**Hand-over after the visit: pneumatic XY compensation unit**

The customer makes robot gripping accessories and sells them through dealers. Their users load machines and fit parts. When a part lies off its place or askew, the gripper jams or drags it. They want a unit between wrist and gripper that gives way sideways and in twist when told to, returns to centre and locks, or holds the offset it has found.

**Travel:** 3 mm each way in X and Y, 12° each way in twist. Back to centre within 0.1 mm.

**Loads at 6 bar**
- Locked: 200 N sideways at the tool face; 9 kg hanging, or 6 kg with the axis level and its centre of gravity 160 mm out.
- Holding an offset: 50 N, 1.7 N m and 1.8 kg.

**Fit**
- ISO 9409-1-63-4-M6 on both faces.
- M5 air connections; plant air can reach 8 bar.
- A 6 mm hose must pass through the middle at any offset.
- Dealers want to add their 4 mm round magnetic switches for "locked" and "free".
- At most 65 mm between the mounting faces, within a 100 mm circle including the float, and under 1 kg. Small robots have little payload to spare.

**Use:** dry halls with light dust, 5 to 60 °C, one pick every 10 s over two shifts. A user must be able to mount it overhead with one key, without opening it or handling loose screws.

**Business:** 600 a year. Works cost must stay under 480 euros, or the dealer margin goes. We are a CNC turning and milling shop. There is no money for moulds or costly dies for a single size, and one fitter builds the units at a bench.

## Design

## What the loads ask for

With the axis level, 6 kg at 160 mm is the hard case. The sliding plane will lie about 18.5 mm behind the tool face, so the moment there is 60 N × 0.1785 m = 10.7 N m. The locked unit must also resist 200 N sideways. The offset hold needs only 50 N, but its 1.7 N m must come from a small radius.

## How to give way in three directions

| Question | Option | Result |
|---|---|---|
| Float | Two crossed slides and a turntable | About 12 + 12 + 10 mm of height where a plain cover needs 15.5; the unit grows from 56 to about 74 mm, over the limit |
| | Rubber mounts | Soft enough to yield 3 mm at 30 N, they sag 6 mm under 6 kg |
| | **One flat head in a pocket** | X, Y and twist in one layer, no rolling guides to buy |
| Centring | One central cone | Does not hold twist and blocks the hose |
| | Two 120° cones | Hold 377 / 1.73 = 218 N, only 9 % over the need |
| | Two 60° cones | Need 7.4 mm of lift instead of 4.3, for hold that nobody asks for |
| | **Two 90° cones** | Hold 377 N before friction |

The head is 58 mm across and 7.94 mm thick, in a pocket 8 mm deep, with 0.06 mm of end play. The pocket is a rounded square of 64 mm and the neck's opening one of 42 mm, around a 36 mm neck. A round pocket of 64 mm would not allow 3 mm in X and Y together.

## Two cones that centre and lock

The lock pistons stand at y = ±20 mm. A 20 mm bore at 6 bar gives 314 mm² × 0.6 = 188 N, or 377 N for the pair. Bores of 16 mm would give 241 N, which falls to 201 N at 5 bar.

A 90° cone frees as much sideways as it lifts. The 4.3 mm stroke therefore covers the corner of the travel (3 × √2 = 4.24 mm) or 12° of twist (4.2 mm at radius 20). The cones never leave their seats, so they also end the twist.

With friction of 0.1, the flanks turn 377 N into about 308 N sideways. The lip's friction under 9 kg takes about 47 N and the seals some more, which leaves some 200 N to draw the gripper back, against the 60 N of 6 kg with the axis level.

Each cylinder stands 1 mm beside its stem. The piston then goes in one way only and can turn about 6°, which keeps the switch magnet facing the wall.

## Holding an offset on a greased head

Two plain pistons at x = ±20 mm press the head onto the cover. An 18 mm bore gives 153 N, or 305 N for the pair; I count on 235 N after seal friction. With friction of 0.3 at the clamp and 0.1 on the greased lip:

- sideways: 235 × 0.4 = 94 N
- twist: 235 × (0.3 × 0.020 + 0.1 × 0.025) = 2.0 N m

With the same share lost, 16 mm bores would give about 1.6 N m and miss the target.

The friction of 0.3 exists only on dry metal. Each piston therefore clamps with an 8 mm foot on a 23 mm land sunk 0.5 mm into the head, where the greased housing face cannot touch it. A groove round the land, open at the head's rim, catches wiped-off grease. In the worst mix of shift and twist, about 6 mm, the foot stays 1 mm inside the land.

## Pieces at 600 a year

Nothing here pays for a costly die, so the metal pieces are cut from bar. In steel, the four large aluminium pieces would weigh about 1.6 kg instead of 0.56 kg, so steel goes only where cones and sliding faces wear.

| Piece | Material | Process and what it asks |
|---|---|---|
| Housing | 7075-T6, hard anodised | Turned, milled from five sides; every duct starts at a port or under the flange, so none needs a plug |
| Robot flange | 7075-T6, hard anodised | Turned, milled from two sides; all seal grooves on one face |
| Cover | 7075-T6, hard anodised | Turned ring; pocket and lip milled from one side |
| Tool flange | 7075-T6, hard anodised | Turned; holes and window in one milling set-up |
| Compensation body | 16MnCr5 | Turned, milled, head case hardened, faces and seats ground |
| Centring piston, 2 | 16MnCr5 | Turned, hardened short of the thread; stem and cone ground in one holding |
| Cylinder piston, 2 | 7075-T6, hard anodised | Turned; offset pilot bored on the mill |
| Memory piston, 2 | 7075-T6, hard anodised | Turned in one chucking |
| Label | PET foil | Cut on a steel-rule die |

Screws, dowels, NBR rings and the 2 × 3 mm magnet are bought.

## Air, hose and switches

- **A, unlock:** a 3.3 mm duct grazes the floors of both lock cylinders. The cones seat while the pistons are still 1 mm above the floor, so air gets under them.
- **B, lock:** a duct and a riser lead to a ring channel under the robot flange, which feeds both cylinder tops.
- **C, hold:** a duct between the centre bore and the rear lock cylinder meets a slot in the roof of each memory cylinder. It leaves 0.9 mm of wall to the centre bore.

The valves are outside. The gripper's hose runs through the 8.5 mm centre bore and a 15 mm window in the moving side. Two 4.2 mm slots in the back wall take the switches.

## Building and mounting

1. Lay the robot flange with its grooves up and fit the two static rings.
2. Lower the housing onto it with the lock pistons already in, turn the pair over and drive eight M4 screws.
3. Turn it again. Insert the memory pistons and the four M6 mounting screws.
4. Lay in the body, greased on seats and ground faces only.
5. Screw on the cover and check that the body slides.
6. Fit the tool flange on its two dowels with four M5 screws, then the label.

The cover traps the mounting screws. Off the robot they drop back below the robot face; driven home they stand 10.5 mm proud. With the gripper off and the unit centred, a 4 mm key reaches them through the tool flange's own M6 threads. For service, tool flange and cover come off in turn and expose the sliding faces.

## Check against the brief

- **X and Y, 3 mm:** met, nominally. In a corner of the travel the lip overlaps the head by only 1.0 mm on the far side, and the lock stroke spares 0.06 mm, so the tolerances of stroke and pocket have to be worked out.
- **Twist, 12°:** met at the centre, missed away from it. At full X about 3.7° remains, at full Y about 8.2°, and in a corner almost none. For 12° everywhere the lock stroke must grow to about 8 mm, and before release the customer must say whether the work needs it. Wider seats and clamp lands must then fit into the same head, since a larger one would block the mounting key; their sizes have to be worked out.
- **Return within 0.1 mm:** to be tested. The stems have 0.035 mm of play after coating.
- **200 N locked:** met at 6 bar, 377 N before friction. At 2.5 bar it would be 157 N.
- **9 kg hanging:** met; load and lock thrust put about 0.5 MPa on the lip, and 7075-T6 yields above 400 MPa.
- **6 kg level:** missed. Before seal friction, the thrust keeps the head flat up to 377 N × 0.0285 m = 10.7 N m, which is the load's own moment. With friction it can tip through its end play until the housing carries it, about 0.2 mm at the load. If the seals take the same share as at the memory pistons, 290 N and 8.3 N m are left. A spring over each lock piston must add the missing thrust, about 85 N for the pair.
- **50 N, 1.7 N m and 1.8 kg held:** to be tested. The twist needs friction of 0.24 on the lands, so they must stay dry. Force and twist together would slip in the worst direction (50 / 94 + 1.7 / 2.0 = 1.4, over 1). The customer must say whether they act at once; if so, the clamp needs more thrust.
- **8 bar:** to be proof-tested. The thinnest cylinder head, 2.5 mm over 16 mm, sees about 6 MPa.
- **Size:** met, 56 mm between faces and 88.5 mm across with the float, air fittings not counted. These have about 11 mm left inside the 100 mm circle, so low elbows must be chosen.
- **Mass:** met, 850 g.
- **ISO faces, M5 ports, 6 mm hose:** met, with M6 on 63 mm and 40 mm centring on both faces, and three M5 ports. At full offset the window's edge is 7.5 − 3 = 4.5 mm from the hose bore's axis, outside the bore's 4.25 mm radius.
- **Switches:** slots and magnet are there; switching points to be tested.
- **One-key mounting:** met with the cones seated, missed off the centre. The key passes the sliding head by 0.2 mm, so a unit that has drifted needs air on B first. The same springs must keep the cones seated without air.
- **Dust, temperature and duty:** to be tested. The sliding faces have no wiper, only a 0.5 mm gap below the cover.
- **Works cost:** not costed; it must be worked out against the 480 euros before release. Cutting from bar, the single sliding head and the shared pieces of the two lock pistons serve it.

Other trade-offs: there is no spring, so losing air frees the lock. The gripper can then drop 4.2 mm, into a corner of the travel, or swing 12° against a hand, so before release the unit needs those springs, strong enough to hold 6 kg sideways without air, yet weak enough for A, which around the 11 mm stems lifts with 2 × 219 mm² × 0.6 = 263 N before friction. The lifted pistons leave only 4 mm above them, or 0.3 mm with a lock stroke of 8 mm, so the robot flange may have to grow into the 9 mm of height still free. The springs' size and their life at a pick every 10 s, the taller flange and its longer screws have to be worked out together. None of these changes is in the model yet: it still lacks the springs and has the 4.3 mm lock stroke, with seats, clamp lands and robot flange to match. Walls are thin at the cover screws (0.9 mm to the pocket), the flange screws (1.2 mm to the pilot), the tool flange screws (1.1 mm to the collar) and the magnet (0.4 mm). Two flange screw threads also run 0.4 mm from the upper switch slot; the strength of that wall has to be worked out. The clamped joints carry sideways load by friction, but in a corner of the travel the head strikes the cover's thin walls, so the duty test must include that.

design.py (build123d, millimetres) builds the pieces and their assembly, and ends with product, the parts list, where each made piece names the folder of its shop programs. Its other words: bodies: what moves as one, the first standing still; joins: how the copies of a body hold; joints: a tree, each at 0 in the pose drawn; stops: copies that meet at the end of a range; order: each copy with the way it comes from, and how far; show: about six seconds of the product at work; stands: false if it is held, hung or bolted down; mounted: what a wall, door or bench holds; hosted: borne by the machine named in part_of; part_of: the larger machine; carries: the load of its use; yearly: how many are made in a year; spec: the ratings, loads, sizes and flows of such a product; turn: leaves its place by turning; drives: what moves each axis; tools: tool points with their payload.

FILE: design.py
"""Pneumatic XY compensation unit, size 63, with centre lock and position memory."""
from math import cos, radians, sin, sqrt, tan

from build123d import *


# Travel
FLOAT = 3  # each way, in X and in Y
TWIST = 12  # degrees each way
LOCK_STROKE = 4.3  # the lifted cones stay in their seats and end the twist at 12.3 degrees
MEMORY_LIFT = 0.2

# The stack; aluminium sizes hold before the hard coat, which takes 0.025 off a bore and adds as much to a shaft
OUTER_D = 80
TOOL_H = 10.5
TOOL_GAP = 0.5
COVER_H = 15.5
HOUSING_H = 25.5
FLANGE_H = 6.5
CENTRE_D = 8.5

# Edges and holes
BREAK = 0.3
EDGE = 0.5
BEVEL = 1
SEAL_LEAD = 0.4  # lead-in of every bore that a seal enters
SEAL_LEAD_ANGLE = 60
DRILL_POINT, JIG_POINT = 140, 118
PITCH = {4: 0.7, 5: 0.8, 6: 1}
CLEAR_D = {4: 4.5, 5: 5.5, 6: 6.6}
TAP_ROOM = 1.5  # core hole beyond a blind thread

# Both faces: ISO 9409-1-63-4-M6
ISO_PCD = 63
ISO_SCREW = 6
ISO_PIN_D = 6  # H7
ISO_PIN_DEPTH = 7
ISO_CENTRING_D = 40
SPIGOT_PLAY, RECESS_OVER = 0.05, 0.04  # h8 and H7 once coated
SPIGOT_H = 3
RECESS_DEPTH = 6

# Captive mounting screws, DIN 7984 M6: off the robot they drop back onto the cover; driven home they stand 10.5 proud
MOUNT_LENGTH = 25
MOUNT_HEAD_D, MOUNT_HEAD_H, MOUNT_KEY = 10, 4, 4
MOUNT_BORE_D, MOUNT_BORE_DEPTH = 11, 15
KEY_HOLE_D = 5.5  # with the unit centred, the key reaches each screw through tool flange and cover

# Robot flange on housing
PILOT_D, PILOT_H, PILOT_PLAY = 75, 2.5, 0.12
RIM_GAP = 0.1  # the flange bears on the seal face, not on the rim
FLANGE_SCREW, FLANGE_SCREW_LENGTH = 4, 12
FLANGE_PCD, FLANGE_SPREAD = 68, 21  # degrees to each side of a mounting screw
FLANGE_HEAD_D, FLANGE_HEAD_H, FLANGE_LOBES_D = 7.5, 2.2, 3.9  # DIN 965, T20
FLANGE_SINK_D, FLANGE_HEAD_SUNK = 8.8, 0.8
FLANGE_THREAD_DEPTH = 8
FLANGE_PIN_D, FLANGE_PIN_DEPTH = 5, 7.5
PIN_D, PIN_LENGTH, PIN_CROWN = 4, 12, 0.6  # DIN 6325
PIN_OVER = 0.01  # m6; the cover's dowels are shut in at both ends, so its thin wall is reamed to the nominal size
PRESS = 0.005  # a dowel that is open at one end holds in a hole so much under size
SLIP = 0.02  # the mating piece's hole is so much over size
PIN_ROOM = 0.5  # a reamer stops so far short of the drill's point

# Static seals and the ring channel, under the robot flange
CORD = 1.5
GROOVE_W, GROOVE_DEPTH = 2, 1.2
CENTRE_SEAL_BORE, CYLINDER_SEAL_BORE = 10.5, 48  # stretched by 4 and 3 %, they grip the inner walls of their grooves
CENTRE_GROOVE_D = 13
TRACK_W = 26  # racetrack round both lock cylinders, on the groove's middle line
CHANNEL_D, CHANNEL_W = 19.5, 2.5

# Centre lock
PISTON_R = 20  # centring and memory pistons stand on this radius
LOCK_BORE, LOCK_DEPTH = 20, 11
LOCK_OFFSET = 1  # each cylinder stands off its stem's axis: the piston goes in one way only and turns 6 degrees at most
LOCK_PLAY = 0.2  # the stem guides; the piston's play takes up the offset's tolerance
LOCK_STOP_D, LOCK_STOP_DEPTH = 20.4, 2  # only the piston's taper enters, clear of the wall
LOCK_DOME_D, LOCK_DOME_DEPTH = 16, 4
FEED_D, FEED_DEPTH, FEED_X, FEED_Y = 5, 3, -2, 11  # leads the air past a piston that lies on its upper stop
PISTON_H = 7.7
PISTON_CROWN_D, PISTON_TAPER_H = 17.5, 2
PISTON_GROOVE_Z = 3.9
PISTON_DISH_D, PISTON_DISH_DEPTH = 15, 2
PISTON_SCREW, PISTON_SCREW_LENGTH = 5, 12
PISTON_HEAD_D, PISTON_HEAD_H, PISTON_KEY = 10, 2.8, 3  # DIN 7991
STEM_BORE, STEM_PLAY, STEM_LENGTH = 11, 0.06, 21
STEM_PILOT = 1  # the stem's end sits in the piston
JOINT_SEAL_BORE, JOINT_SEAT_D = 5, 8.8  # an O-ring on the stem's end shuts the screw hole between A and B
STEM_GROOVE_Z = 10.5
STEM_THREAD_DEPTH = 9
TIP_D = 3  # cone and seat: 90 degrees
QUAD_CORD, QUAD_GROOVE_W, QUAD_GLAND = 1.78, 2.2, 1.5
PISTON_SEAL_BORE, STEM_SEAL_BORE = 17.17, 7.65  # AS568-017 and -011
MAGNET_D, MAGNET_H, MAGNET_Z = 2, 3, 1.4  # in the rear piston, facing the switch slots
MAGNET_HOLE_D, MAGNET_HOLE_DEPTH = 2.05, 3.2

# Position memory
MEMORY_BORE, MEMORY_DEPTH, MEMORY_PLAY = 18, 14, 0.1
MEMORY_H, MEMORY_BEVEL = 13.5, 2
MEMORY_GROOVES_Z = (3.7, 9.2)
MEMORY_RING_BORE, MEMORY_ROOT_D = 15, 15.5
FOOT_D, FOOT_H = 8, 1  # the piston clamps with this foot, which stays on its land in any mix of shift and twist
CLAMP_D, CLAMP_X, CLAMP_SUNK = 23, 22, 0.5  # dry lands, sunk into the head so that no greased face touches them
TRAP_W, TRAP_DEPTH = 1.5, 1.3  # a groove round each land takes the grease that is wiped off the housing

# Air ports, M5; heights from the housing's underside
PORT, PORT_DEPTH = 5, 6.5
SPOT_D, SPOT_AT = 12, 37.5
PORT_X = 8
PORT_A_Z, PORT_B_Z = 11, 7.5
DUCT_D = 3.3
PORT_C_Y, PORT_C_Z = 6.5, 17.5
SPOT_C_D, SPOT_C_AT = 10, 38
DUCT_C_ASIDE = 0.3  # duct C starts off centre on its core hole's flat floor, and leaves 0.9 of wall to the centre bore
PORT_CORE_D = PORT - PITCH[PORT]
DUCT_A = ((PORT_CORE_D, 14.5), (DUCT_D, 53.5))  # stepped drillings, each step a diameter and a depth
DUCT_B = ((PORT_CORE_D, 8), (DUCT_D, 34))
DUCT_C = DUCT_A
ROOF_SLOT_W, ROOF_SLOT_DEPTH = 4, 4
ROOF_SLOT_L, ROOF_SLOT_LEAN = 6.5, 35  # between centres; degrees from Y toward the middle, which keeps duct C short

SLOT_D, SLOT_NECK = 4.2, 3.5
SLOT_Y, SLOT_RIB_Y = 35.6, 37.3
SLOTS_Z = (12.9, 20)

# Cover
POCKET_DEPTH = 8
LIP_BEVEL = 2
COVER_PCD, COVER_SCREWS = 72, 8
COVER_SCREW, COVER_SCREW_LENGTH = 4, 18
COVER_HEAD_D, COVER_HEAD_H, COVER_KEY = 7, 4, 3  # ISO 4762 head, in the DIN 912 length
COVER_THREAD_DEPTH = 8
COVER_PIN_DEPTH = 8
NOTCH_W, NOTCH_H = 8, 4.4
LABEL_L, LABEL_W, LABEL_T = 24, 9, 0.3
LABEL_Z, LABEL_AT, LABEL_MARGIN = 9.3, 37.8, 0.5

# Compensation body and tool flange
HEAD_D, NECK_D, NECK_H = 58, 36, 5.5
END_PLAY = 0.06
FILM = 0.02
NECK_ROOT_R = 0.5
SEAT_APEX_Z, SEAT_HOLE_D = 5, 3.5
WINDOW, WINDOW_R = 15, 4
COLLAR_H, COLLAR_R = 2.5, 2
TOOL_SCREW, TOOL_SCREW_LENGTH = 5, 10
TOOL_SCREW_PITCH = 20
BODY_THREAD_DEPTH = 8
TOOL_HEAD_D, TOOL_HEAD_H, TOOL_KEY = 8.5, 3.5, 3  # DIN 7984
TOOL_BORE_D, TOOL_BORE_DEPTH = 9, 3.7
TOOL_PIN_R, TOOL_PIN_SUNK = 13, 0.5
BODY_PIN_DEPTH = 6.5  # blind, so that the cone seats above stay whole
BODY_PIN_CORE = (3.7, BODY_PIN_DEPTH + PIN_ROOM)  # as drilled, before grinding

# Sizes that follow
DECK_Z = HOUSING_H - PILOT_H  # the housing's seal face
LIP_H = COVER_H - POCKET_DEPTH
HEAD_Z = NECK_H + FILM
BODY_H = HEAD_Z + POCKET_DEPTH - END_PLAY
RECESS_D = ISO_CENTRING_D + RECESS_OVER
SEAT_D = 2 * (BODY_H - SEAT_APEX_Z)
STEM_D = STEM_BORE - STEM_PLAY
PISTON_D = LOCK_BORE - LOCK_PLAY
MEMORY_D = MEMORY_BORE - MEMORY_PLAY
TRAP_D = CLAMP_D + 2 * TRAP_W
RISER_AT = (-PORT_X, -sqrt((CHANNEL_D / 2) ** 2 - PORT_X**2))  # from port B up to the ring channel
PORT_A, PORT_B, PORT_C = (PORT_X, -SPOT_AT, PORT_A_Z), (-PORT_X, -SPOT_AT, PORT_B_Z), (SPOT_C_AT, PORT_C_Y, PORT_C_Z)
DUCT_C_AT = (SPOT_C_AT, PORT_C_Y + DUCT_C_ASIDE, PORT_C_Z)
FLANGE_SINK_DEPTH = FLANGE_HEAD_SUNK + FLANGE_HEAD_H - (FLANGE_SINK_D - FLANGE_SCREW) / 2
PISTON_SINK_D = PISTON_SCREW + 2 * PISTON_HEAD_H

# Heights of the pieces' undersides above the tool face
Z_COVER = TOOL_H + TOOL_GAP
Z_LIP = Z_COVER + LIP_H
Z_HOUSING = Z_COVER + COVER_H
Z_FLANGE = Z_HOUSING + DECK_Z
Z_ROBOT = Z_FLANGE + FLANGE_H
Z_BODY = TOOL_H + COLLAR_H
Z_STEM = Z_BODY + SEAT_APEX_Z + TIP_D / 2
Z_PISTON = Z_STEM + STEM_LENGTH - STEM_PILOT
Z_MEMORY = Z_BODY + BODY_H - CLAMP_SUNK + MEMORY_LIFT


def on_circle(pcd, angles):
    return [(pcd / 2 * cos(radians(a)), pcd / 2 * sin(radians(a))) for a in angles]


# Hole patterns
ISO_ANGLES = (45, 135, 225, 315)
NOTCH_ANGLES = [(k + 0.5) * 360 / COVER_SCREWS for k in range(COVER_SCREWS)]
ISO_SCREWS_AT = on_circle(ISO_PCD, ISO_ANGLES)
ISO_PINS_AT = [(ISO_PCD / 2, 0), (-ISO_PCD / 2, 0)]
ROBOT_PIN_AT, FLANGE_PIN_AT = ISO_PINS_AT
FLANGE_SCREWS_AT = on_circle(FLANGE_PCD, [a + side * FLANGE_SPREAD for a in ISO_ANGLES for side in (-1, 1)])
COVER_SCREWS_AT = on_circle(COVER_PCD, NOTCH_ANGLES)
COVER_PINS_AT = [(COVER_PCD / 2, 0), (-COVER_PCD / 2, 0)]
LOCKS_AT = [(0, PISTON_R), (0, -PISTON_R)]
CYLINDERS_AT = [(x + LOCK_OFFSET, y) for x, y in LOCKS_AT]
STEM_AT = (-LOCK_OFFSET, 0)  # in the cylinder piston
FEEDS_AT = [(FEED_X, FEED_Y), (FEED_X, -FEED_Y)]
MEMORIES_AT = [(PISTON_R, 0), (-PISTON_R, 0)]
ROOF_SLOT_RUNS = on_circle(2 * ROOF_SLOT_L, (90 + ROOF_SLOT_LEAN, 90 - ROOF_SLOT_LEAN))  # from each memory cylinder's axis
CLAMPS_AT = [(CLAMP_X, 0), (-CLAMP_X, 0)]
TOOL_SCREWS_AT = on_circle(TOOL_SCREW_PITCH * sqrt(2), ISO_ANGLES)
TOOL_PINS_AT = [(0, TOOL_PIN_R), (0, -TOOL_PIN_R)]

STANDING = (Align.CENTER, Align.CENTER, Align.MIN)
HANGING = (Align.CENTER, Align.CENTER, Align.MAX)


def top(z):
    """A face that looks up."""
    return Plane.XY.offset(z)


def underside(z=0):
    """A face that looks down."""
    return Plane((0, 0, z), x_dir=(1, 0, 0), z_dir=(0, 0, -1))


def rim(piece, d, z):
    """The round edge of diameter d at height z."""
    rounds = piece.edges().filter_by(GeomType.CIRCLE)
    return [e for e in rounds if abs(e.radius - d / 2) < 1e-4 and abs(e.arc_center.Z - z) < 1e-4]


def cone_h(d, angle):
    """Height of a cone of that diameter and included angle."""
    return d / 2 / tan(radians(angle / 2)) if angle < 180 else 0


class Drilled(BasePartObject):
    """A hole into a face, with a chamfered mouth; steps are (diameter, depth), and point 180 is a flat floor."""

    def __init__(self, *steps, mouth=0, mouth_angle=90, point=DRILL_POINT):
        r = steps[0][0] / 2
        outline = [(0, 0), (r + mouth, 0)]
        z = -cone_h(2 * mouth, mouth_angle)
        for d, depth in steps:
            outline += [p for p in ((d / 2, z), (d / 2, -depth)) if p != outline[-1]]
            z = -depth
        outline.append((0, z - cone_h(steps[-1][0], point)))
        with BuildPart() as hole:
            with BuildSketch(Plane.XZ):
                Polygon(*outline, align=None)
            revolve(axis=Axis.Z)
        super().__init__(hole.part, mode=Mode.SUBTRACT)


class Tapped(Drilled):
    """A blind metric thread with its core hole."""

    def __init__(self, size, depth):
        super().__init__((size, depth), (size - PITCH[size], depth + TAP_ROOM), mouth=BREAK)


class Groove(BasePartObject):
    """A ring-shaped cut between two diameters, from z upward."""

    def __init__(self, inner, outer, z, height):
        with BuildPart() as ring:
            with BuildSketch(top(z)):
                Circle(outer / 2)
                Circle(inner / 2, mode=Mode.SUBTRACT)
            extrude(amount=height)
        super().__init__(ring.part, mode=Mode.SUBTRACT)


def make_robot_flange():
    pilot_d, spigot_d, rim_z = PILOT_D - PILOT_PLAY, ISO_CENTRING_D - SPIGOT_PLAY, PILOT_H + RIM_GAP
    with BuildPart() as flange:
        # Pilot, rim and spigot
        Cylinder(pilot_d / 2, rim_z, align=STANDING)
        with Locations(top(rim_z)):
            Cylinder(OUTER_D / 2, FLANGE_H - rim_z, align=STANDING)
        with Locations(top(FLANGE_H)):
            Cylinder(spigot_d / 2, SPIGOT_H, align=STANDING)
        chamfer(rim(flange, OUTER_D, rim_z) + rim(flange, OUTER_D, FLANGE_H), BREAK)
        chamfer(rim(flange, pilot_d, 0) + rim(flange, spigot_d, FLANGE_H + SPIGOT_H), EDGE)
        with Locations(top(FLANGE_H + SPIGOT_H)):
            Drilled((CENTRE_D, FLANGE_H + SPIGOT_H), mouth=BEVEL)
        # Mounting screws, the robot's pin and the flange's own dowel
        with Locations(top(FLANGE_H)):
            with Locations(*ISO_SCREWS_AT):
                Hole(CLEAR_D[ISO_SCREW] / 2)
            with Locations(ROBOT_PIN_AT):
                Drilled((ISO_PIN_D, FLANGE_H), mouth=EDGE)
            with Locations(FLANGE_PIN_AT):
                Drilled((FLANGE_PIN_D + SLIP, FLANGE_H), mouth=BREAK)
        chamfer(rim(flange, FLANGE_PIN_D + SLIP, 0), BREAK)
        # Sunk seats of the eight flange screws
        with Locations(top(FLANGE_H)), Locations(*FLANGE_SCREWS_AT):
            Drilled((FLANGE_SINK_D, FLANGE_SINK_DEPTH), mouth=BREAK, point=180)
        with Locations(top(FLANGE_H - FLANGE_SINK_DEPTH)), Locations(*FLANGE_SCREWS_AT):
            Drilled((CLEAR_D[FLANGE_SCREW], FLANGE_H), mouth=(FLANGE_SINK_D - CLEAR_D[FLANGE_SCREW]) / 2)
        # Cylinder heads: the step is the pistons' upper stop
        with Locations(underside()), Locations(*CYLINDERS_AT):
            Drilled((LOCK_STOP_D, LOCK_STOP_DEPTH), (LOCK_DOME_D, LOCK_DOME_DEPTH), point=180)
        with Locations(underside()), Locations(*FEEDS_AT):
            Drilled((FEED_D, FEED_DEPTH), point=180)
        # Ring channel that links the two heads, between its two seal grooves
        Groove(CHANNEL_D - CHANNEL_W, CHANNEL_D + CHANNEL_W, 0, GROOVE_DEPTH)
        Groove(CENTRE_GROOVE_D - GROOVE_W, CENTRE_GROOVE_D + GROOVE_W, 0, GROOVE_DEPTH)
        with BuildSketch():
            SlotCenterToCenter(2 * PISTON_R, TRACK_W + GROOVE_W, rotation=90)
            SlotCenterToCenter(2 * PISTON_R, TRACK_W - GROOVE_W, rotation=90, mode=Mode.SUBTRACT)
        extrude(amount=GROOVE_DEPTH, mode=Mode.SUBTRACT)
    return flange.part


def make_housing():
    port_a = Plane(PORT_A, x_dir=(0, 0, -1), z_dir=(0, -1, 0))
    port_b = Plane(PORT_B, x_dir=(0, 0, -1), z_dir=(0, -1, 0))
    port_c = Plane(PORT_C, x_dir=(0, 0, 1), z_dir=(1, 0, 0))
    with BuildPart() as housing:
        Cylinder(OUTER_D / 2, HOUSING_H, align=STANDING)
        chamfer(housing.edges().filter_by(GeomType.CIRCLE), BREAK)
        with Locations(top(HOUSING_H)):
            Drilled((PILOT_D, PILOT_H), mouth=BREAK, point=180)
        # Robot side: lock cylinders, flange threads, dowel holes and the riser of port B
        with Locations(top(DECK_Z)):
            with Locations(*CYLINDERS_AT):
                Drilled((LOCK_BORE, LOCK_DEPTH), mouth=SEAL_LEAD, mouth_angle=SEAL_LEAD_ANGLE, point=180)
            with Locations(*FLANGE_SCREWS_AT):
                Tapped(FLANGE_SCREW, FLANGE_THREAD_DEPTH)
            with Locations(*ISO_PINS_AT):
                Drilled((FLANGE_PIN_D - PRESS, FLANGE_PIN_DEPTH), mouth=EDGE)
            with Locations(RISER_AT):
                Drilled((DUCT_D, DECK_Z - PORT_B_Z))
        with Locations(top(DECK_Z - LOCK_DEPTH)), Locations(*LOCKS_AT):
            Drilled((STEM_BORE, DECK_Z), mouth=SEAL_LEAD, mouth_angle=SEAL_LEAD_ANGLE)
        # Sliding side: centre bore, memory cylinders, mounting screws, cover threads and dowels
        with Locations(underside()):
            Drilled((CENTRE_D, HOUSING_H), mouth=EDGE)
            with Locations(*MEMORIES_AT):
                Drilled((MEMORY_BORE, MEMORY_DEPTH), mouth=SEAL_LEAD, mouth_angle=SEAL_LEAD_ANGLE, point=180)
            with Locations(*ISO_SCREWS_AT):
                Drilled((MOUNT_BORE_D, MOUNT_BORE_DEPTH), (CLEAR_D[ISO_SCREW], HOUSING_H), mouth=BREAK)
            with Locations(*COVER_SCREWS_AT):
                Tapped(COVER_SCREW, COVER_THREAD_DEPTH)
            with Locations(*COVER_PINS_AT):
                Drilled((PIN_D + SLIP, COVER_PIN_DEPTH), mouth=BREAK)
        # A slot in the roof of each memory cylinder reaches over to the duct of port C
        with BuildSketch(top(MEMORY_DEPTH)):
            for (x, y), (dx, dy) in zip(MEMORIES_AT, ROOF_SLOT_RUNS):
                SlotCenterPoint((x + dx / 2, y + dy / 2), (x, y), ROOF_SLOT_W)
        extrude(amount=ROOF_SLOT_DEPTH, mode=Mode.SUBTRACT)
        # Ports: A grazes the floors of both lock cylinders, B meets the riser
        for port, (core, duct) in ((port_a, DUCT_A), (port_b, DUCT_B)):
            with Locations(port):
                Cylinder(SPOT_D / 2, OUTER_D / 2, align=STANDING, mode=Mode.SUBTRACT)
                Drilled((PORT, PORT_DEPTH), core, mouth=BREAK)
                Drilled(duct, point=JIG_POINT)
        # Port C: its duct passes between the centre bore and the rear cylinder, and meets both roof slots
        with Locations(port_c):
            Cylinder(SPOT_C_D / 2, OUTER_D / 2, align=STANDING, mode=Mode.SUBTRACT)
            Drilled((PORT, PORT_DEPTH), DUCT_C[0], mouth=BREAK, point=180)
        with Locations(port_c.shift_origin(DUCT_C_AT)):
            Drilled(DUCT_C[1], point=JIG_POINT)
        # C-slots behind the rear lock cylinder, with the rib between them cut back
        with BuildSketch(Plane.YZ):
            with Locations(*[(SLOT_Y, z) for z in SLOTS_Z]):
                Circle(SLOT_D / 2)
                Rectangle(OUTER_D / 2, SLOT_NECK, align=(Align.MIN, Align.CENTER))
            with Locations((SLOT_RIB_Y, SLOTS_Z[0])):
                Rectangle(OUTER_D / 2, SLOTS_Z[1] - SLOTS_Z[0], align=Align.MIN)
        extrude(amount=OUTER_D / 2, both=True, mode=Mode.SUBTRACT)
    return housing.part


def make_cover():
    with BuildPart() as cover:
        Cylinder(OUTER_D / 2, COVER_H, align=STANDING)
        chamfer(cover.edges().filter_by(GeomType.CIRCLE), BREAK)
        # Pocket and opening are head and neck swept over the whole square of travel
        with BuildSketch(top(LIP_H)):
            RectangleRounded(HEAD_D + 2 * FLOAT, HEAD_D + 2 * FLOAT, HEAD_D / 2)
        extrude(amount=POCKET_DEPTH, mode=Mode.SUBTRACT)
        with BuildSketch():
            RectangleRounded(NECK_D + 2 * FLOAT, NECK_D + 2 * FLOAT, NECK_D / 2)
        extrude(amount=LIP_H, mode=Mode.SUBTRACT)
        chamfer(cover.faces().filter_by(Plane.XY).sort_by(Axis.Z)[0].inner_wires().edges(), LIP_BEVEL)
        chamfer(cover.faces().filter_by(Plane.XY).sort_by(Axis.Z)[1].inner_wires().edges(), BEVEL)
        # Notches for the screw heads, their outer edges broken
        with BuildSketch():
            with PolarLocations(COVER_PCD / 2, COVER_SCREWS, NOTCH_ANGLES[0]):
                Circle(NOTCH_W / 2)
                Rectangle(NOTCH_W, NOTCH_W, align=(Align.MIN, Align.CENTER))
            with PolarLocations(OUTER_D / 2 - EDGE + NOTCH_W / 2, COVER_SCREWS, NOTCH_ANGLES[0]):
                RegularPolygon(NOTCH_W, 4)
        extrude(amount=NOTCH_H, mode=Mode.SUBTRACT)
        with Locations(top(COVER_H)):
            with Locations(*COVER_SCREWS_AT):
                Hole(CLEAR_D[COVER_SCREW] / 2)
            with Locations(*ISO_SCREWS_AT):
                Hole(KEY_HOLE_D / 2)
            with Locations(*COVER_PINS_AT):
                Drilled((PIN_D, COVER_PIN_DEPTH), mouth=BREAK)
        # Label pocket
        with BuildSketch(Plane.XZ.offset(LABEL_AT)):
            with Locations((0, LABEL_Z)):
                SlotOverall(LABEL_L + 2 * LABEL_MARGIN, LABEL_W + 2 * LABEL_MARGIN)
        extrude(amount=OUTER_D / 2, mode=Mode.SUBTRACT)
    return cover.part


def make_tool_flange():
    with BuildPart() as flange:
        Cylinder(OUTER_D / 2, TOOL_H, align=STANDING)
        Cylinder(NECK_D / 2, Z_BODY, align=STANDING)
        fillet(rim(flange, NECK_D, TOOL_H), COLLAR_R)
        chamfer(rim(flange, OUTER_D, 0), BEVEL)
        chamfer(rim(flange, OUTER_D, TOOL_H), EDGE)
        chamfer(rim(flange, NECK_D, Z_BODY), BREAK)
        # The gripper's face
        with Locations(underside()):
            Drilled((RECESS_D, RECESS_DEPTH), mouth=BEVEL, point=180)
            with Locations(*ISO_SCREWS_AT):
                Drilled((ISO_SCREW, TOOL_H), mouth=BREAK)
            with Locations(*ISO_PINS_AT):
                Drilled((ISO_PIN_D, ISO_PIN_DEPTH), mouth=BREAK)
        # Screws and dowels to the compensation body
        with Locations(underside(RECESS_DEPTH)):
            with Locations(*TOOL_SCREWS_AT):
                Drilled((TOOL_BORE_D, TOOL_BORE_DEPTH), (CLEAR_D[TOOL_SCREW], Z_BODY))
            with Locations(*TOOL_PINS_AT):
                Drilled((PIN_D - PRESS, Z_BODY), mouth=BREAK)
        # The window keeps the centre bore clear over the whole travel
        with BuildSketch():
            RectangleRounded(WINDOW, WINDOW, WINDOW_R)
        extrude(amount=Z_BODY, mode=Mode.SUBTRACT)
    return flange.part


def make_compensation_body():
    with BuildPart() as body:
        Cylinder(NECK_D / 2, HEAD_Z, align=STANDING)
        with Locations(top(HEAD_Z)):
            Cylinder(HEAD_D / 2, BODY_H - HEAD_Z, align=STANDING)
        fillet(rim(body, NECK_D, HEAD_Z), NECK_ROOT_R)
        chamfer(rim(body, HEAD_D, HEAD_Z) + rim(body, HEAD_D, BODY_H), EDGE)
        chamfer(rim(body, NECK_D, 0), BREAK)
        # Cone seats
        with Locations(top(BODY_H)), Locations(*LOCKS_AT):
            CounterSinkHole(SEAT_HOLE_D / 2, SEAT_D / 2, counter_sink_angle=90)
        # Clamp lands of the memory pistons, each inside a grease trap that runs out at the rim
        with Locations(top(BODY_H)), Locations(*CLAMPS_AT):
            Drilled((TRAP_D, CLAMP_SUNK), mouth=BREAK, point=180)
            Groove(CLAMP_D, TRAP_D, -TRAP_DEPTH, TRAP_DEPTH)
        with Locations(underside()):
            with Locations(*TOOL_SCREWS_AT):
                Tapped(TOOL_SCREW, BODY_THREAD_DEPTH)
            with Locations(*TOOL_PINS_AT):
                Drilled((PIN_D + SLIP, BODY_PIN_DEPTH), BODY_PIN_CORE, mouth=BREAK)
        with BuildSketch():
            RectangleRounded(WINDOW, WINDOW, WINDOW_R)
        extrude(amount=BODY_H, mode=Mode.SUBTRACT)
    return body.part


def make_centring_piston():
    with BuildPart() as stem:
        Cylinder(STEM_D / 2, STEM_LENGTH, align=STANDING)
        chamfer(rim(stem, STEM_D, STEM_LENGTH), BREAK)
        chamfer(rim(stem, STEM_D, 0), (STEM_D - TIP_D) / 2)
        Groove(STEM_BORE - 2 * QUAD_GLAND, STEM_BORE, STEM_GROOVE_Z - QUAD_GROOVE_W / 2, QUAD_GROOVE_W)
        with Locations(top(STEM_LENGTH)):
            Tapped(PISTON_SCREW, STEM_THREAD_DEPTH)
    return stem.part


def make_cylinder_piston():
    with BuildPart() as piston:
        Cylinder(PISTON_D / 2, PISTON_H - PISTON_TAPER_H, align=STANDING)
        with Locations(top(PISTON_H)):
            Cone(PISTON_D / 2, PISTON_CROWN_D / 2, PISTON_TAPER_H, align=HANGING)
        chamfer(rim(piston, PISTON_D, 0), BREAK)
        Groove(LOCK_BORE - 2 * QUAD_GLAND, LOCK_BORE, PISTON_GROOVE_Z - QUAD_GROOVE_W / 2, QUAD_GROOVE_W)
        with Locations(top(PISTON_H)):
            Drilled((PISTON_DISH_D, PISTON_DISH_DEPTH), point=180)
        # Screw and pilot lie on the stem's axis
        with Locations(top(PISTON_H - PISTON_DISH_DEPTH)), Locations(STEM_AT):
            CounterSinkHole(CLEAR_D[PISTON_SCREW] / 2, PISTON_SINK_D / 2, counter_sink_angle=90)
        with Locations(underside()), Locations(STEM_AT):
            Drilled((STEM_BORE, STEM_PILOT), (JOINT_SEAT_D, STEM_PILOT + GROOVE_DEPTH), mouth=BREAK, point=180)
        with Locations(Plane((0, PISTON_D / 2, MAGNET_Z), z_dir=(0, 1, 0))):
            Drilled((MAGNET_HOLE_D, MAGNET_HOLE_DEPTH), point=JIG_POINT)
    return piston.part


def make_memory_piston():
    with BuildPart() as piston:
        Cylinder(FOOT_D / 2, FOOT_H, align=STANDING)
        with Locations(top(FOOT_H)):
            Cylinder(MEMORY_D / 2, MEMORY_H - FOOT_H, align=STANDING)
        chamfer(rim(piston, MEMORY_D, MEMORY_H), MEMORY_BEVEL)
        chamfer(rim(piston, MEMORY_D, FOOT_H) + rim(piston, FOOT_D, 0), BREAK)
        for z in MEMORY_GROOVES_Z:
            Groove(MEMORY_ROOT_D, MEMORY_BORE, z - GROOVE_W / 2, GROOVE_W)
    return piston.part


def make_label():
    with BuildPart() as label:
        with BuildSketch():
            SlotOverall(LABEL_L, LABEL_W)
        extrude(amount=LABEL_T)
    return label.part


def make_cap_screw(size, length, head_d, head_h, key):
    with BuildPart() as screw:
        Cylinder(head_d / 2, head_h, align=STANDING)
        Cylinder(size / 2, length, align=HANGING)
        fillet(rim(screw, head_d, head_h), size / 10)
        chamfer(rim(screw, size, -length), 0.6 * PITCH[size])
        with BuildSketch(top(head_h)):
            RegularPolygon(key / 2, 6, major_radius=False)
        extrude(amount=-size / 2, mode=Mode.SUBTRACT)
        with Locations(top(head_h)):
            Drilled((0.95 * key, size / 2))  # the socket's conical floor
    return screw.part


def make_countersunk_screw(size, length, head_d, head_h, key, six_lobes=False):
    socket_depth = 0.75 * head_h
    with BuildPart() as screw:
        Cylinder(head_d / 2, head_h, align=HANGING)
        chamfer(rim(screw, head_d, -head_h), (head_d - size) / 2)
        Cylinder(size / 2, length, align=HANGING)
        chamfer(rim(screw, size, -length), 0.6 * PITCH[size])
        with BuildSketch():
            if six_lobes:
                Circle(key / 2)
                with PolarLocations(0.54 * key, 6):
                    Circle(0.18 * key, mode=Mode.SUBTRACT)
            else:
                RegularPolygon(key / 2, 6, major_radius=False)
        extrude(amount=-socket_depth, mode=Mode.SUBTRACT)
        Drilled((0.7 * key, socket_depth))  # the socket's conical floor
    return screw.part


def make_dowel(size):
    """Tapered at the end that enters, crowned at the other."""
    d = size + PIN_OVER
    with BuildPart() as dowel:
        with BuildSketch(Plane.XZ):
            with BuildLine():
                Polyline((0, PIN_LENGTH), (0, 0), (d / 2, 0), (d / 2, PIN_LENGTH - PIN_CROWN))
                TangentArc((0, PIN_LENGTH), (d / 2, PIN_LENGTH - PIN_CROWN), tangent=(1, 0))
            make_face()
        revolve(axis=Axis.Z)
        chamfer(rim(dowel, d, 0), d / 10)
    return dowel.part


def make_magnet():
    with BuildPart() as magnet:
        Cylinder(MAGNET_D / 2, MAGNET_H, align=STANDING)
    return magnet.part


def make_o_ring(bore):
    with BuildPart() as ring:
        Torus((bore + CORD) / 2, CORD / 2)
    return ring.part


def make_cylinder_seal():
    """An O-ring stretched round the inner wall of the racetrack groove."""
    with BuildPart() as ring:
        with BuildSketch(mode=Mode.PRIVATE) as track:
            SlotCenterToCenter(2 * PISTON_R, TRACK_W - GROOVE_W + CORD, rotation=90)
        path = track.wire()
        with BuildSketch(Plane(path @ 0, z_dir=path % 0)):
            Circle(CORD / 2)
        sweep(path=path)
    return ring.part


def make_quad_ring(bore):
    """As fitted in a cylinder of that bore, pressing on both the wall and the groove's root."""
    with BuildPart() as ring:
        with BuildSketch(Plane.XZ):
            with Locations(((bore - QUAD_GLAND) / 2, 0)):
                Rectangle(0.8 * QUAD_CORD, 0.8 * QUAD_CORD)
                with GridLocations(0.6 * QUAD_CORD, 0.6 * QUAD_CORD, 2, 2):
                    Circle(0.2 * QUAD_CORD)
        revolve(axis=Axis.Z)
    return ring.part


def make_lip_grease():
    """The grease between the cover's lip and the head."""
    with BuildPart() as film:
        with BuildSketch():
            Circle(HEAD_D / 2)
            Circle(NECK_D / 2 + FLOAT + BEVEL, mode=Mode.SUBTRACT)
        extrude(amount=FILM)
    return film.part


def at(points, z, turn=(0, 0, 0)):
    return [Location((x, y, z), turn) for x, y in points]

if __name__ == "__main__":
    HEAD_DOWN = (180, 0, 0)
    centring_piston, cylinder_piston, memory_piston = make_centring_piston(), make_cylinder_piston(), make_memory_piston()
    flange_screw = make_countersunk_screw(FLANGE_SCREW, FLANGE_SCREW_LENGTH, FLANGE_HEAD_D, FLANGE_HEAD_H, FLANGE_LOBES_D, six_lobes=True)
    piston_screw = make_countersunk_screw(PISTON_SCREW, PISTON_SCREW_LENGTH, PISTON_HEAD_D, PISTON_HEAD_H, PISTON_KEY)
    cover_screw = make_cap_screw(COVER_SCREW, COVER_SCREW_LENGTH, COVER_HEAD_D, COVER_HEAD_H, COVER_KEY)
    tool_screw = make_cap_screw(TOOL_SCREW, TOOL_SCREW_LENGTH, TOOL_HEAD_D, TOOL_HEAD_H, TOOL_KEY)
    mounting_screw = make_cap_screw(ISO_SCREW, MOUNT_LENGTH, MOUNT_HEAD_D, MOUNT_HEAD_H, MOUNT_KEY)
    dowel, memory_ring = make_dowel(PIN_D), make_o_ring(MEMORY_RING_BORE)
    piston_seal, stem_seal, joint_seal = make_quad_ring(LOCK_BORE), make_quad_ring(STEM_BORE), make_o_ring(JOINT_SEAL_BORE)
    assembly = Compound(children=[
        Location((0, 0, Z_HOUSING)) * make_housing(),  # Housing-1
        Location((0, 0, Z_FLANGE)) * make_robot_flange(),  # Robot flange-1
        Location((0, 0, Z_COVER)) * make_cover(),  # Cover-1
        Location((0, 0, Z_BODY)) * make_compensation_body(),  # Compensation body-1
        Location((0, 0, 0)) * make_tool_flange(),  # Tool flange-1
        Location((0, -LABEL_AT, Z_COVER + LABEL_Z), (90, 0, 0)) * make_label(),  # Label-1
        *[place * centring_piston for place in at(LOCKS_AT, Z_STEM)],  # Centring piston
        *[place * cylinder_piston for place in at(CYLINDERS_AT, Z_PISTON)],  # Cylinder piston
        *[place * piston_screw for place in at(LOCKS_AT, Z_PISTON + PISTON_H - PISTON_DISH_DEPTH)],  # Piston screw
        *[place * piston_seal for place in at(CYLINDERS_AT, Z_PISTON + PISTON_GROOVE_Z)],  # Piston seal
        *[place * stem_seal for place in at(LOCKS_AT, Z_STEM + STEM_GROOVE_Z)],  # Stem seal
        *[place * joint_seal for place in at(LOCKS_AT, Z_STEM + STEM_LENGTH + GROOVE_DEPTH / 2)],  # Piston joint seal
        Location((LOCK_OFFSET, PISTON_R + PISTON_D / 2 - MAGNET_HOLE_DEPTH, Z_PISTON + MAGNET_Z), (-90, 0, 0)) * make_magnet(),  # Switch magnet-1
        *[place * memory_piston for place in at(MEMORIES_AT, Z_MEMORY)],  # Memory piston
        *[place * Pos(0, 0, z) * memory_ring for place in at(MEMORIES_AT, Z_MEMORY) for z in MEMORY_GROOVES_Z],  # Memory O-ring
        Location((0, 0, Z_FLANGE + GROOVE_DEPTH / 2)) * make_o_ring(CENTRE_GROOVE_D - GROOVE_W),  # Centre seal-1
        Location((0, 0, Z_FLANGE + GROOVE_DEPTH / 2)) * make_cylinder_seal(),  # Cylinder seal-1
        *[place * flange_screw for place in at(FLANGE_SCREWS_AT, Z_ROBOT - FLANGE_HEAD_SUNK)],  # Flange screw
        *[place * cover_screw for place in at(COVER_SCREWS_AT, Z_COVER + NOTCH_H, HEAD_DOWN)],  # Cover screw
        *[place * tool_screw for place in at(TOOL_SCREWS_AT, RECESS_DEPTH + TOOL_BORE_DEPTH, HEAD_DOWN)],  # Tool flange screw
        *[place * mounting_screw for place in at(ISO_SCREWS_AT, Z_HOUSING + MOUNT_HEAD_H, HEAD_DOWN)],  # Mounting screw
        Location((*FLANGE_PIN_AT, Z_FLANGE - FLANGE_PIN_DEPTH + PIN_ROOM)) * make_dowel(FLANGE_PIN_D),  # Flange dowel-1
        *[place * dowel for place in at(COVER_PINS_AT, Z_HOUSING - PIN_LENGTH / 2)],  # Cover dowel
        *[place * dowel for place in at(TOOL_PINS_AT, RECESS_DEPTH + TOOL_PIN_SUNK + PIN_LENGTH, HEAD_DOWN)],  # Tool flange dowel
        Location((0, 0, Z_LIP)) * make_lip_grease(),  # Lip grease-1
    ])


def copies(name, count):
    return [f"{name}-{k + 1}" for k in range(count)]


def lock_piston(k):
    return [f"{name}-{k}" for name in ("Centring piston", "Cylinder piston", "Piston screw", "Piston seal", "Stem seal", "Piston joint seal")]


def screw(name, size, length, start=0, material="steel 8.8", finish="zinc steel"):
    thread = {"male": True, "d": size, "pitch": PITCH[size], "from": [0, 0, -start], "to": [0, 0, -length]}
    return {"bought": f"{name} M{size}x{length}", "material": material, "finish": finish, "threads": [thread]}


def pin(d):
    return {"bought": f"hardened and ground dowel pin DIN 6325 {d}x{PIN_LENGTH}", "material": "bearing steel 100Cr6", "finish": "steel"}


def rubber(name):
    return {"bought": name, "material": "rubber NBR", "finish": "black rubber"}


def air(port, room):
    """From a port to a cylinder, both in the housing's own heights."""
    return {"of": "air", "bar": BAR, "in": [*port[:2], Z_HOUSING + port[2]], "out": [*room[:2], Z_HOUSING + room[2]]}


ALUMINIUM, STEEL = "aluminium 7075-T6", "case-hardening steel 16MnCr5"
HARD_COAT = "#838074 anodised aluminium"
UP, DOWN = [0, 0, 1], [0, 0, -1]
PAIR = (1, 2)
BAR, MOST_BAR = 6, 8
LOCK_HOLDS = 200  # newtons sideways
LOCK_THRUST, MEMORY_THRUST = 370, 235  # newtons for each pair, at 6 bar
PAYLOAD, SIDE_PAYLOAD, OVERHANG = 9, 6, 160  # kilograms hanging and lying, and how far from the tool face
UNLOCKED = {f"lock {k}": LOCK_STROKE for k in PAIR}
LOCKED = {f"lock {k}": 0 for k in PAIR}
CLAMPED = {f"memory {k}": -MEMORY_LIFT for k in PAIR}
RELEASED = {f"memory {k}": 0 for k in PAIR}
MEMORY_ROOM = Z_HOUSING + MEMORY_DEPTH - Z_MEMORY - MEMORY_H
SHIFT_Y, TURN_Z = "Y and twist.slide", "Y and twist.turn"
GUIDE = {"at": [0, 0, Z_LIP + POCKET_DEPTH / 2], "after": UNLOCKED, "holds_by": "load"}

product = {
    "name": "Pneumatic XY compensation unit, size 63, with position memory",
    "yearly": 600,
    "part_of": "industrial robot",
    "stands": False,
    "mounted": ["Robot flange-1"],  # the mounting screws clamp housing and flange together to the robot's wrist
    "pieces": {
        "Housing": {"folder": "housing", "material": ALUMINIUM, "finish": HARD_COAT},
        "Robot flange": {"folder": "robot_flange", "material": ALUMINIUM, "finish": HARD_COAT},
        "Cover": {"folder": "cover", "material": ALUMINIUM, "finish": HARD_COAT},
        "Tool flange": {"folder": "tool_flange", "material": ALUMINIUM, "finish": HARD_COAT},
        "Compensation body": {"folder": "compensation_body", "material": STEEL, "finish": "ground steel"},
        "Centring piston": {"folder": "centring_piston", "material": STEEL, "finish": "ground steel"},
        "Cylinder piston": {"folder": "cylinder_piston", "material": ALUMINIUM, "finish": HARD_COAT},
        "Memory piston": {"folder": "memory_piston", "material": ALUMINIUM, "finish": HARD_COAT},
        "Label": {"folder": "label", "material": "PET", "finish": "#1c5cc0 plastic"},
        "Flange screw": screw("six-lobe countersunk screw DIN 965", FLANGE_SCREW, FLANGE_SCREW_LENGTH, FLANGE_HEAD_H),
        "Piston screw": screw("countersunk socket screw DIN 7991", PISTON_SCREW, PISTON_SCREW_LENGTH, PISTON_HEAD_H),
        "Tool flange screw": screw("low head cap screw DIN 7984", TOOL_SCREW, TOOL_SCREW_LENGTH, 0, "stainless steel 304", "stainless steel"),
        "Mounting screw": screw("low head cap screw DIN 7984", ISO_SCREW, MOUNT_LENGTH) | {"hosted": True},
        "Cover screw": {"bought": f"ISO4762 M{COVER_SCREW}x{COVER_SCREW_LENGTH}", "finish": "stainless steel"},
        "Flange dowel": pin(FLANGE_PIN_D),
        "Cover dowel": pin(PIN_D),
        "Tool flange dowel": pin(PIN_D),
        "Piston seal": rubber(f"quad ring seal {PISTON_SEAL_BORE} x {QUAD_CORD} NBR 70"),
        "Stem seal": rubber(f"quad ring seal {STEM_SEAL_BORE} x {QUAD_CORD} NBR 70"),
        "Piston joint seal": rubber(f"ORING {JOINT_SEAL_BORE}x{CORD}"),
        "Memory O-ring": rubber(f"ORING {MEMORY_RING_BORE}x{CORD}"),
        "Centre seal": rubber(f"O-ring {CENTRE_SEAL_BORE} x {CORD} NBR 70, stretched into its groove"),
        "Cylinder seal": rubber(f"O-ring {CYLINDER_SEAL_BORE} x {CORD} NBR 70, stretched into a racetrack groove"),
        "Switch magnet": {"bought": f"MAGNET {MAGNET_D}x{MAGNET_H}"},
        "Lip grease": {"bought": "slideway grease NSF H1, film on the lip", "material": "grease", "finish": "clear", "grams": 0.03},
    },
    # X, Y and twist are one planar joint: the head rides on the cover's lip, with no cross slide.
    "bodies": {
        "frame": ["Housing-1", "Robot flange-1", "Cover-1"],
        "lip film": ["Lip grease-1"],
        "tool side": ["Compensation body-1", "Tool flange-1", *copies("Tool flange screw", 4), *copies("Tool flange dowel", 2)],
        "lock piston 1": [*lock_piston(1), "Switch magnet-1"],
        "lock piston 2": lock_piston(2),
        **{f"memory piston {k}": [f"Memory piston-{k}", f"Memory O-ring-{2 * k - 1}", f"Memory O-ring-{2 * k}"] for k in PAIR},
    },
    # Flange, cover, piston and tool flange screws are also held by threadlocker
    "joins": [
        ["Label-1", "Cover-1", "glue"],
        ["Flange dowel-1", "Housing-1", "press"],
        *[[f"Cover dowel-{k}", "Cover-1", "press"] for k in PAIR],
        *[[f"Tool flange dowel-{k}", "Tool flange-1", "press"] for k in PAIR],
        ["Switch magnet-1", "Cylinder piston-1", "glue"],
    ],
    # Unlocked, the work moves X, Y and twist; otherwise the cones or the memory pistons hold them.
    # The three share the cones' room, so the whole twist is free only at the centre
    "joints": [
        {"name": "X", "type": "slide", "on": "frame", "moves": "lip film", "axis": [1, 0, 0], "range": [-FLOAT, FLOAT], **GUIDE},
        {"name": "Y and twist", "type": "turn-slide", "on": "lip film", "moves": "tool side", "axis": [0, 1, 0], "about": UP,
         "range": {"slide": [-FLOAT, FLOAT], "turn": [-TWIST, TWIST]}, **GUIDE},
        *[{"name": f"lock {k}", "type": "slide", "on": "frame", "moves": f"lock piston {k}", "at": [x, y, Z_PISTON], "axis": UP,
           "range": [0, LOCK_STROKE]} for k, (x, y) in zip(PAIR, LOCKS_AT)],
        *[{"name": f"memory {k}", "type": "slide", "on": "frame", "moves": f"memory piston {k}", "at": [x, y, Z_MEMORY], "axis": UP,
           "range": [-MEMORY_LIFT, MEMORY_ROOM]} for k, (x, y) in zip(PAIR, MEMORIES_AT)],
    ],
    "stops": [
        *[{"joint": axis, "at": side * FLOAT, "between": ["Compensation body-1", "Cover-1"]} for axis in ("X", SHIFT_Y) for side in (-1, 1)],
        *[{"joint": TURN_Z, "at": side * TWIST, "between": ["Compensation body-1", "Centring piston-1"]} for side in (-1, 1)],
        *[{"joint": f"lock {k}", "at": 0, "between": [f"Centring piston-{k}", "Compensation body-1"]} for k in PAIR],
        *[{"joint": f"lock {k}", "at": LOCK_STROKE, "between": [f"Cylinder piston-{k}", "Robot flange-1"]} for k in PAIR],
        *[{"joint": f"memory {k}", "at": -MEMORY_LIFT, "between": [f"Memory piston-{k}", "Compensation body-1"]} for k in PAIR],
        *[{"joint": f"memory {k}", "at": MEMORY_ROOM, "between": [f"Memory piston-{k}", "Housing-1"]} for k in PAIR],
    ],
    # Supply: air at 2.5 to 8 bar, from a 5/2 valve (A, B) and a 3/2 valve (C) outside. There is no wire or board inside.
    # A, unlock: duct, under both cylinder pistons. B, lock: duct, riser, ring channel, over both. C, memory: duct, roof slots, over both memory pistons.
    # At 6 bar the cones draw the body back with about 220 N after friction, and hold 370 N or more against the rated 200 N.
    # The memory is rated 50 N, 1.7 N m and 1.8 kg; heavier loads travel in the centre lock. Its bores give 305 N for the rated 235 N of thrust,
    # which holds 94 N or 2 N m with friction of 0.3 on the dry lands (radius 20) and 0.1 on the greased lip (radius 25).
    # The pistons' speeds are set by the valves and hoses
    # The rear piston's magnet works the optional 24 V switches, which are not fitted: lower slot locked, upper slot unlocked (4.5 mT there, 2 in the other).
    "drives": [
        *[{"joint": f"lock {k}", "by": ["Housing-1", f"Cylinder piston-{k}"],
           "rated": LOCK_THRUST / 2, "peak": LOCK_THRUST * MOST_BAR // BAR // 2, "speed": 50} for k in PAIR],
        *[{"joint": f"memory {k}", "by": ["Housing-1", f"Memory piston-{k}"],
           "rated": MEMORY_THRUST / 2, "peak": MEMORY_THRUST * MOST_BAR // BAR // 2, "speed": 20} for k in PAIR],
    ],
    "tools": [{"on": "Tool flange-1", "at": [0, 0, 0], "payload_kg": PAYLOAD}],
    "carries": [{"on": ["Tool flange-1"], "newtons": 10 * PAYLOAD}],
    "order": [
        # The robot flange lies on its spigot, grooves up, while its rings go in and the housing is lowered onto it
        {"put": ["Robot flange-1"]},
        {"put": ["Centre seal-1", "Cylinder seal-1"], "from": DOWN, "travel": 15},
        {"group": "housing", "steps": [
            {"put": ["Housing-1"]},
            {"put": ["Flange dowel-1"], "from": UP, "travel": 15},
            *[step for k in PAIR for step in (
                {"group": f"lock piston {k}", "steps": [
                    {"put": [f"Centring piston-{k}"]},
                    {"put": [f"Stem seal-{k}"], "from": DOWN, "travel": 15},
                    {"put": [f"Piston joint seal-{k}"], "from": UP, "travel": 10},
                    {"put": [f"Cylinder piston-{k}"], "from": UP, "travel": 10},
                    {"put": [f"Piston screw-{k}"], "from": UP, "travel": 20},
                    {"put": [f"Piston seal-{k}"], "from": UP, "travel": 10},
                    *([{"put": ["Switch magnet-1"], "from": [0, 1, 0], "travel": 8}] if k == 1 else []),
                ]},
                {"put": [f"@lock piston {k}"], "from": UP, "travel": 40},
            )],
        ]},
        {"put": ["@housing"], "from": DOWN, "travel": 20},
        {"put": copies("Flange screw", 8), "from": UP, "travel": 20},
        *[step for k in PAIR for step in (
            {"group": f"memory piston {k}", "steps": [
                {"put": [f"Memory piston-{k}"]},
                {"put": [f"Memory O-ring-{2 * k - 1}"], "from": DOWN, "travel": 8},
                {"put": [f"Memory O-ring-{2 * k}"], "from": UP, "travel": 8},
            ]},
            {"put": [f"@memory piston {k}"], "from": DOWN, "travel": 20},
        )],
        {"put": copies("Mounting screw", 4), "from": DOWN, "travel": 35},
        # The body goes in washed; only its seats and ground faces are greased, and the lands and piston feet stay dry
        {"put": ["Compensation body-1"], "from": DOWN, "travel": 20},
        {"put": ["Lip grease-1"], "from": DOWN, "travel": 15},
        {"group": "cover", "steps": [{"put": ["Cover-1"]}, {"put": copies("Cover dowel", 2), "from": UP, "travel": 15}]},
        {"put": ["@cover"], "from": DOWN, "travel": 25},
        {"put": copies("Cover screw", COVER_SCREWS), "from": DOWN, "travel": 30},
        # The tool flange takes its dowels with its collar on a hollow anvil; they then locate it in the body's slip holes
        {"group": "tool flange", "steps": [{"put": ["Tool flange-1"]}, {"put": copies("Tool flange dowel", 2), "from": DOWN, "travel": 25}]},
        {"put": ["@tool flange"], "from": DOWN, "travel": 15},
        {"put": copies("Tool flange screw", 4), "from": DOWN, "travel": 25},
        {"put": ["Label-1"], "from": [0, -1, 0], "travel": 10},
    ],
    "show": [
        {"move": UNLOCKED, "seconds": 0.4},  # air on A
        {"move": {"X": FLOAT}, "seconds": 0.4},
        {"move": {"X": -FLOAT}, "seconds": 0.6},
        {"move": {"X": 0, SHIFT_Y: FLOAT}, "seconds": 0.5},
        {"move": {SHIFT_Y: -FLOAT}, "seconds": 0.6},
        {"move": {SHIFT_Y: 0}, "seconds": 0.3},
        {"move": {TURN_Z: TWIST}, "seconds": 0.4},
        {"move": {TURN_Z: -TWIST}, "seconds": 0.7},
        {"move": {"X": 2, SHIFT_Y: -2, TURN_Z: 5}, "seconds": 0.6},  # the gripper closes on a part that lies askew
        {"move": CLAMPED, "seconds": 0.5},  # air on C stores the offset
        {"move": RELEASED, "seconds": 0.3},
        {"move": {**LOCKED, "X": 0, SHIFT_Y: 0, TURN_Z: 0}, "seconds": 0.8},  # air on B: the cones draw the body back to the centre
    ],
    "spec": {
        "size": [OUTER_D, OUTER_D, Z_ROBOT + SPIGOT_H],
        "grams": 850,
        "mates": [["Robot flange-1", f"PCD {ISO_PCD}"], ["Tool flange-1", f"PCD {ISO_PCD}"], ["Housing-1", f"M{PORT}"]],
        "loads": [
            {"in": "Housing-1", "bar": MOST_BAR},
            {"on": "Tool flange-1", "newtons": LOCK_HOLDS, "way": [1, 0, 0], "at": [0, 0, 0]},
            {"on": "Tool flange-1", "newtons": 10 * SIDE_PAYLOAD, "way": [0, 1, 0], "at": [0, 0, -OVERHANG]},
        ],
        "flows": [
            *[air((PORT_X, 1 - SPOT_AT, PORT_A_Z), (PORT_X, y, DECK_Z - LOCK_DEPTH + 0.5)) for _, y in LOCKS_AT],
            *[air((-PORT_X, 1 - SPOT_AT, PORT_B_Z), (x, y, DECK_Z)) for x, y in LOCKS_AT],
            *[air((SPOT_C_AT - 1, PORT_C_Y, PORT_C_Z), (x, y, MEMORY_DEPTH + 1)) for x, y in MEMORIES_AT],
        ],
    },
}
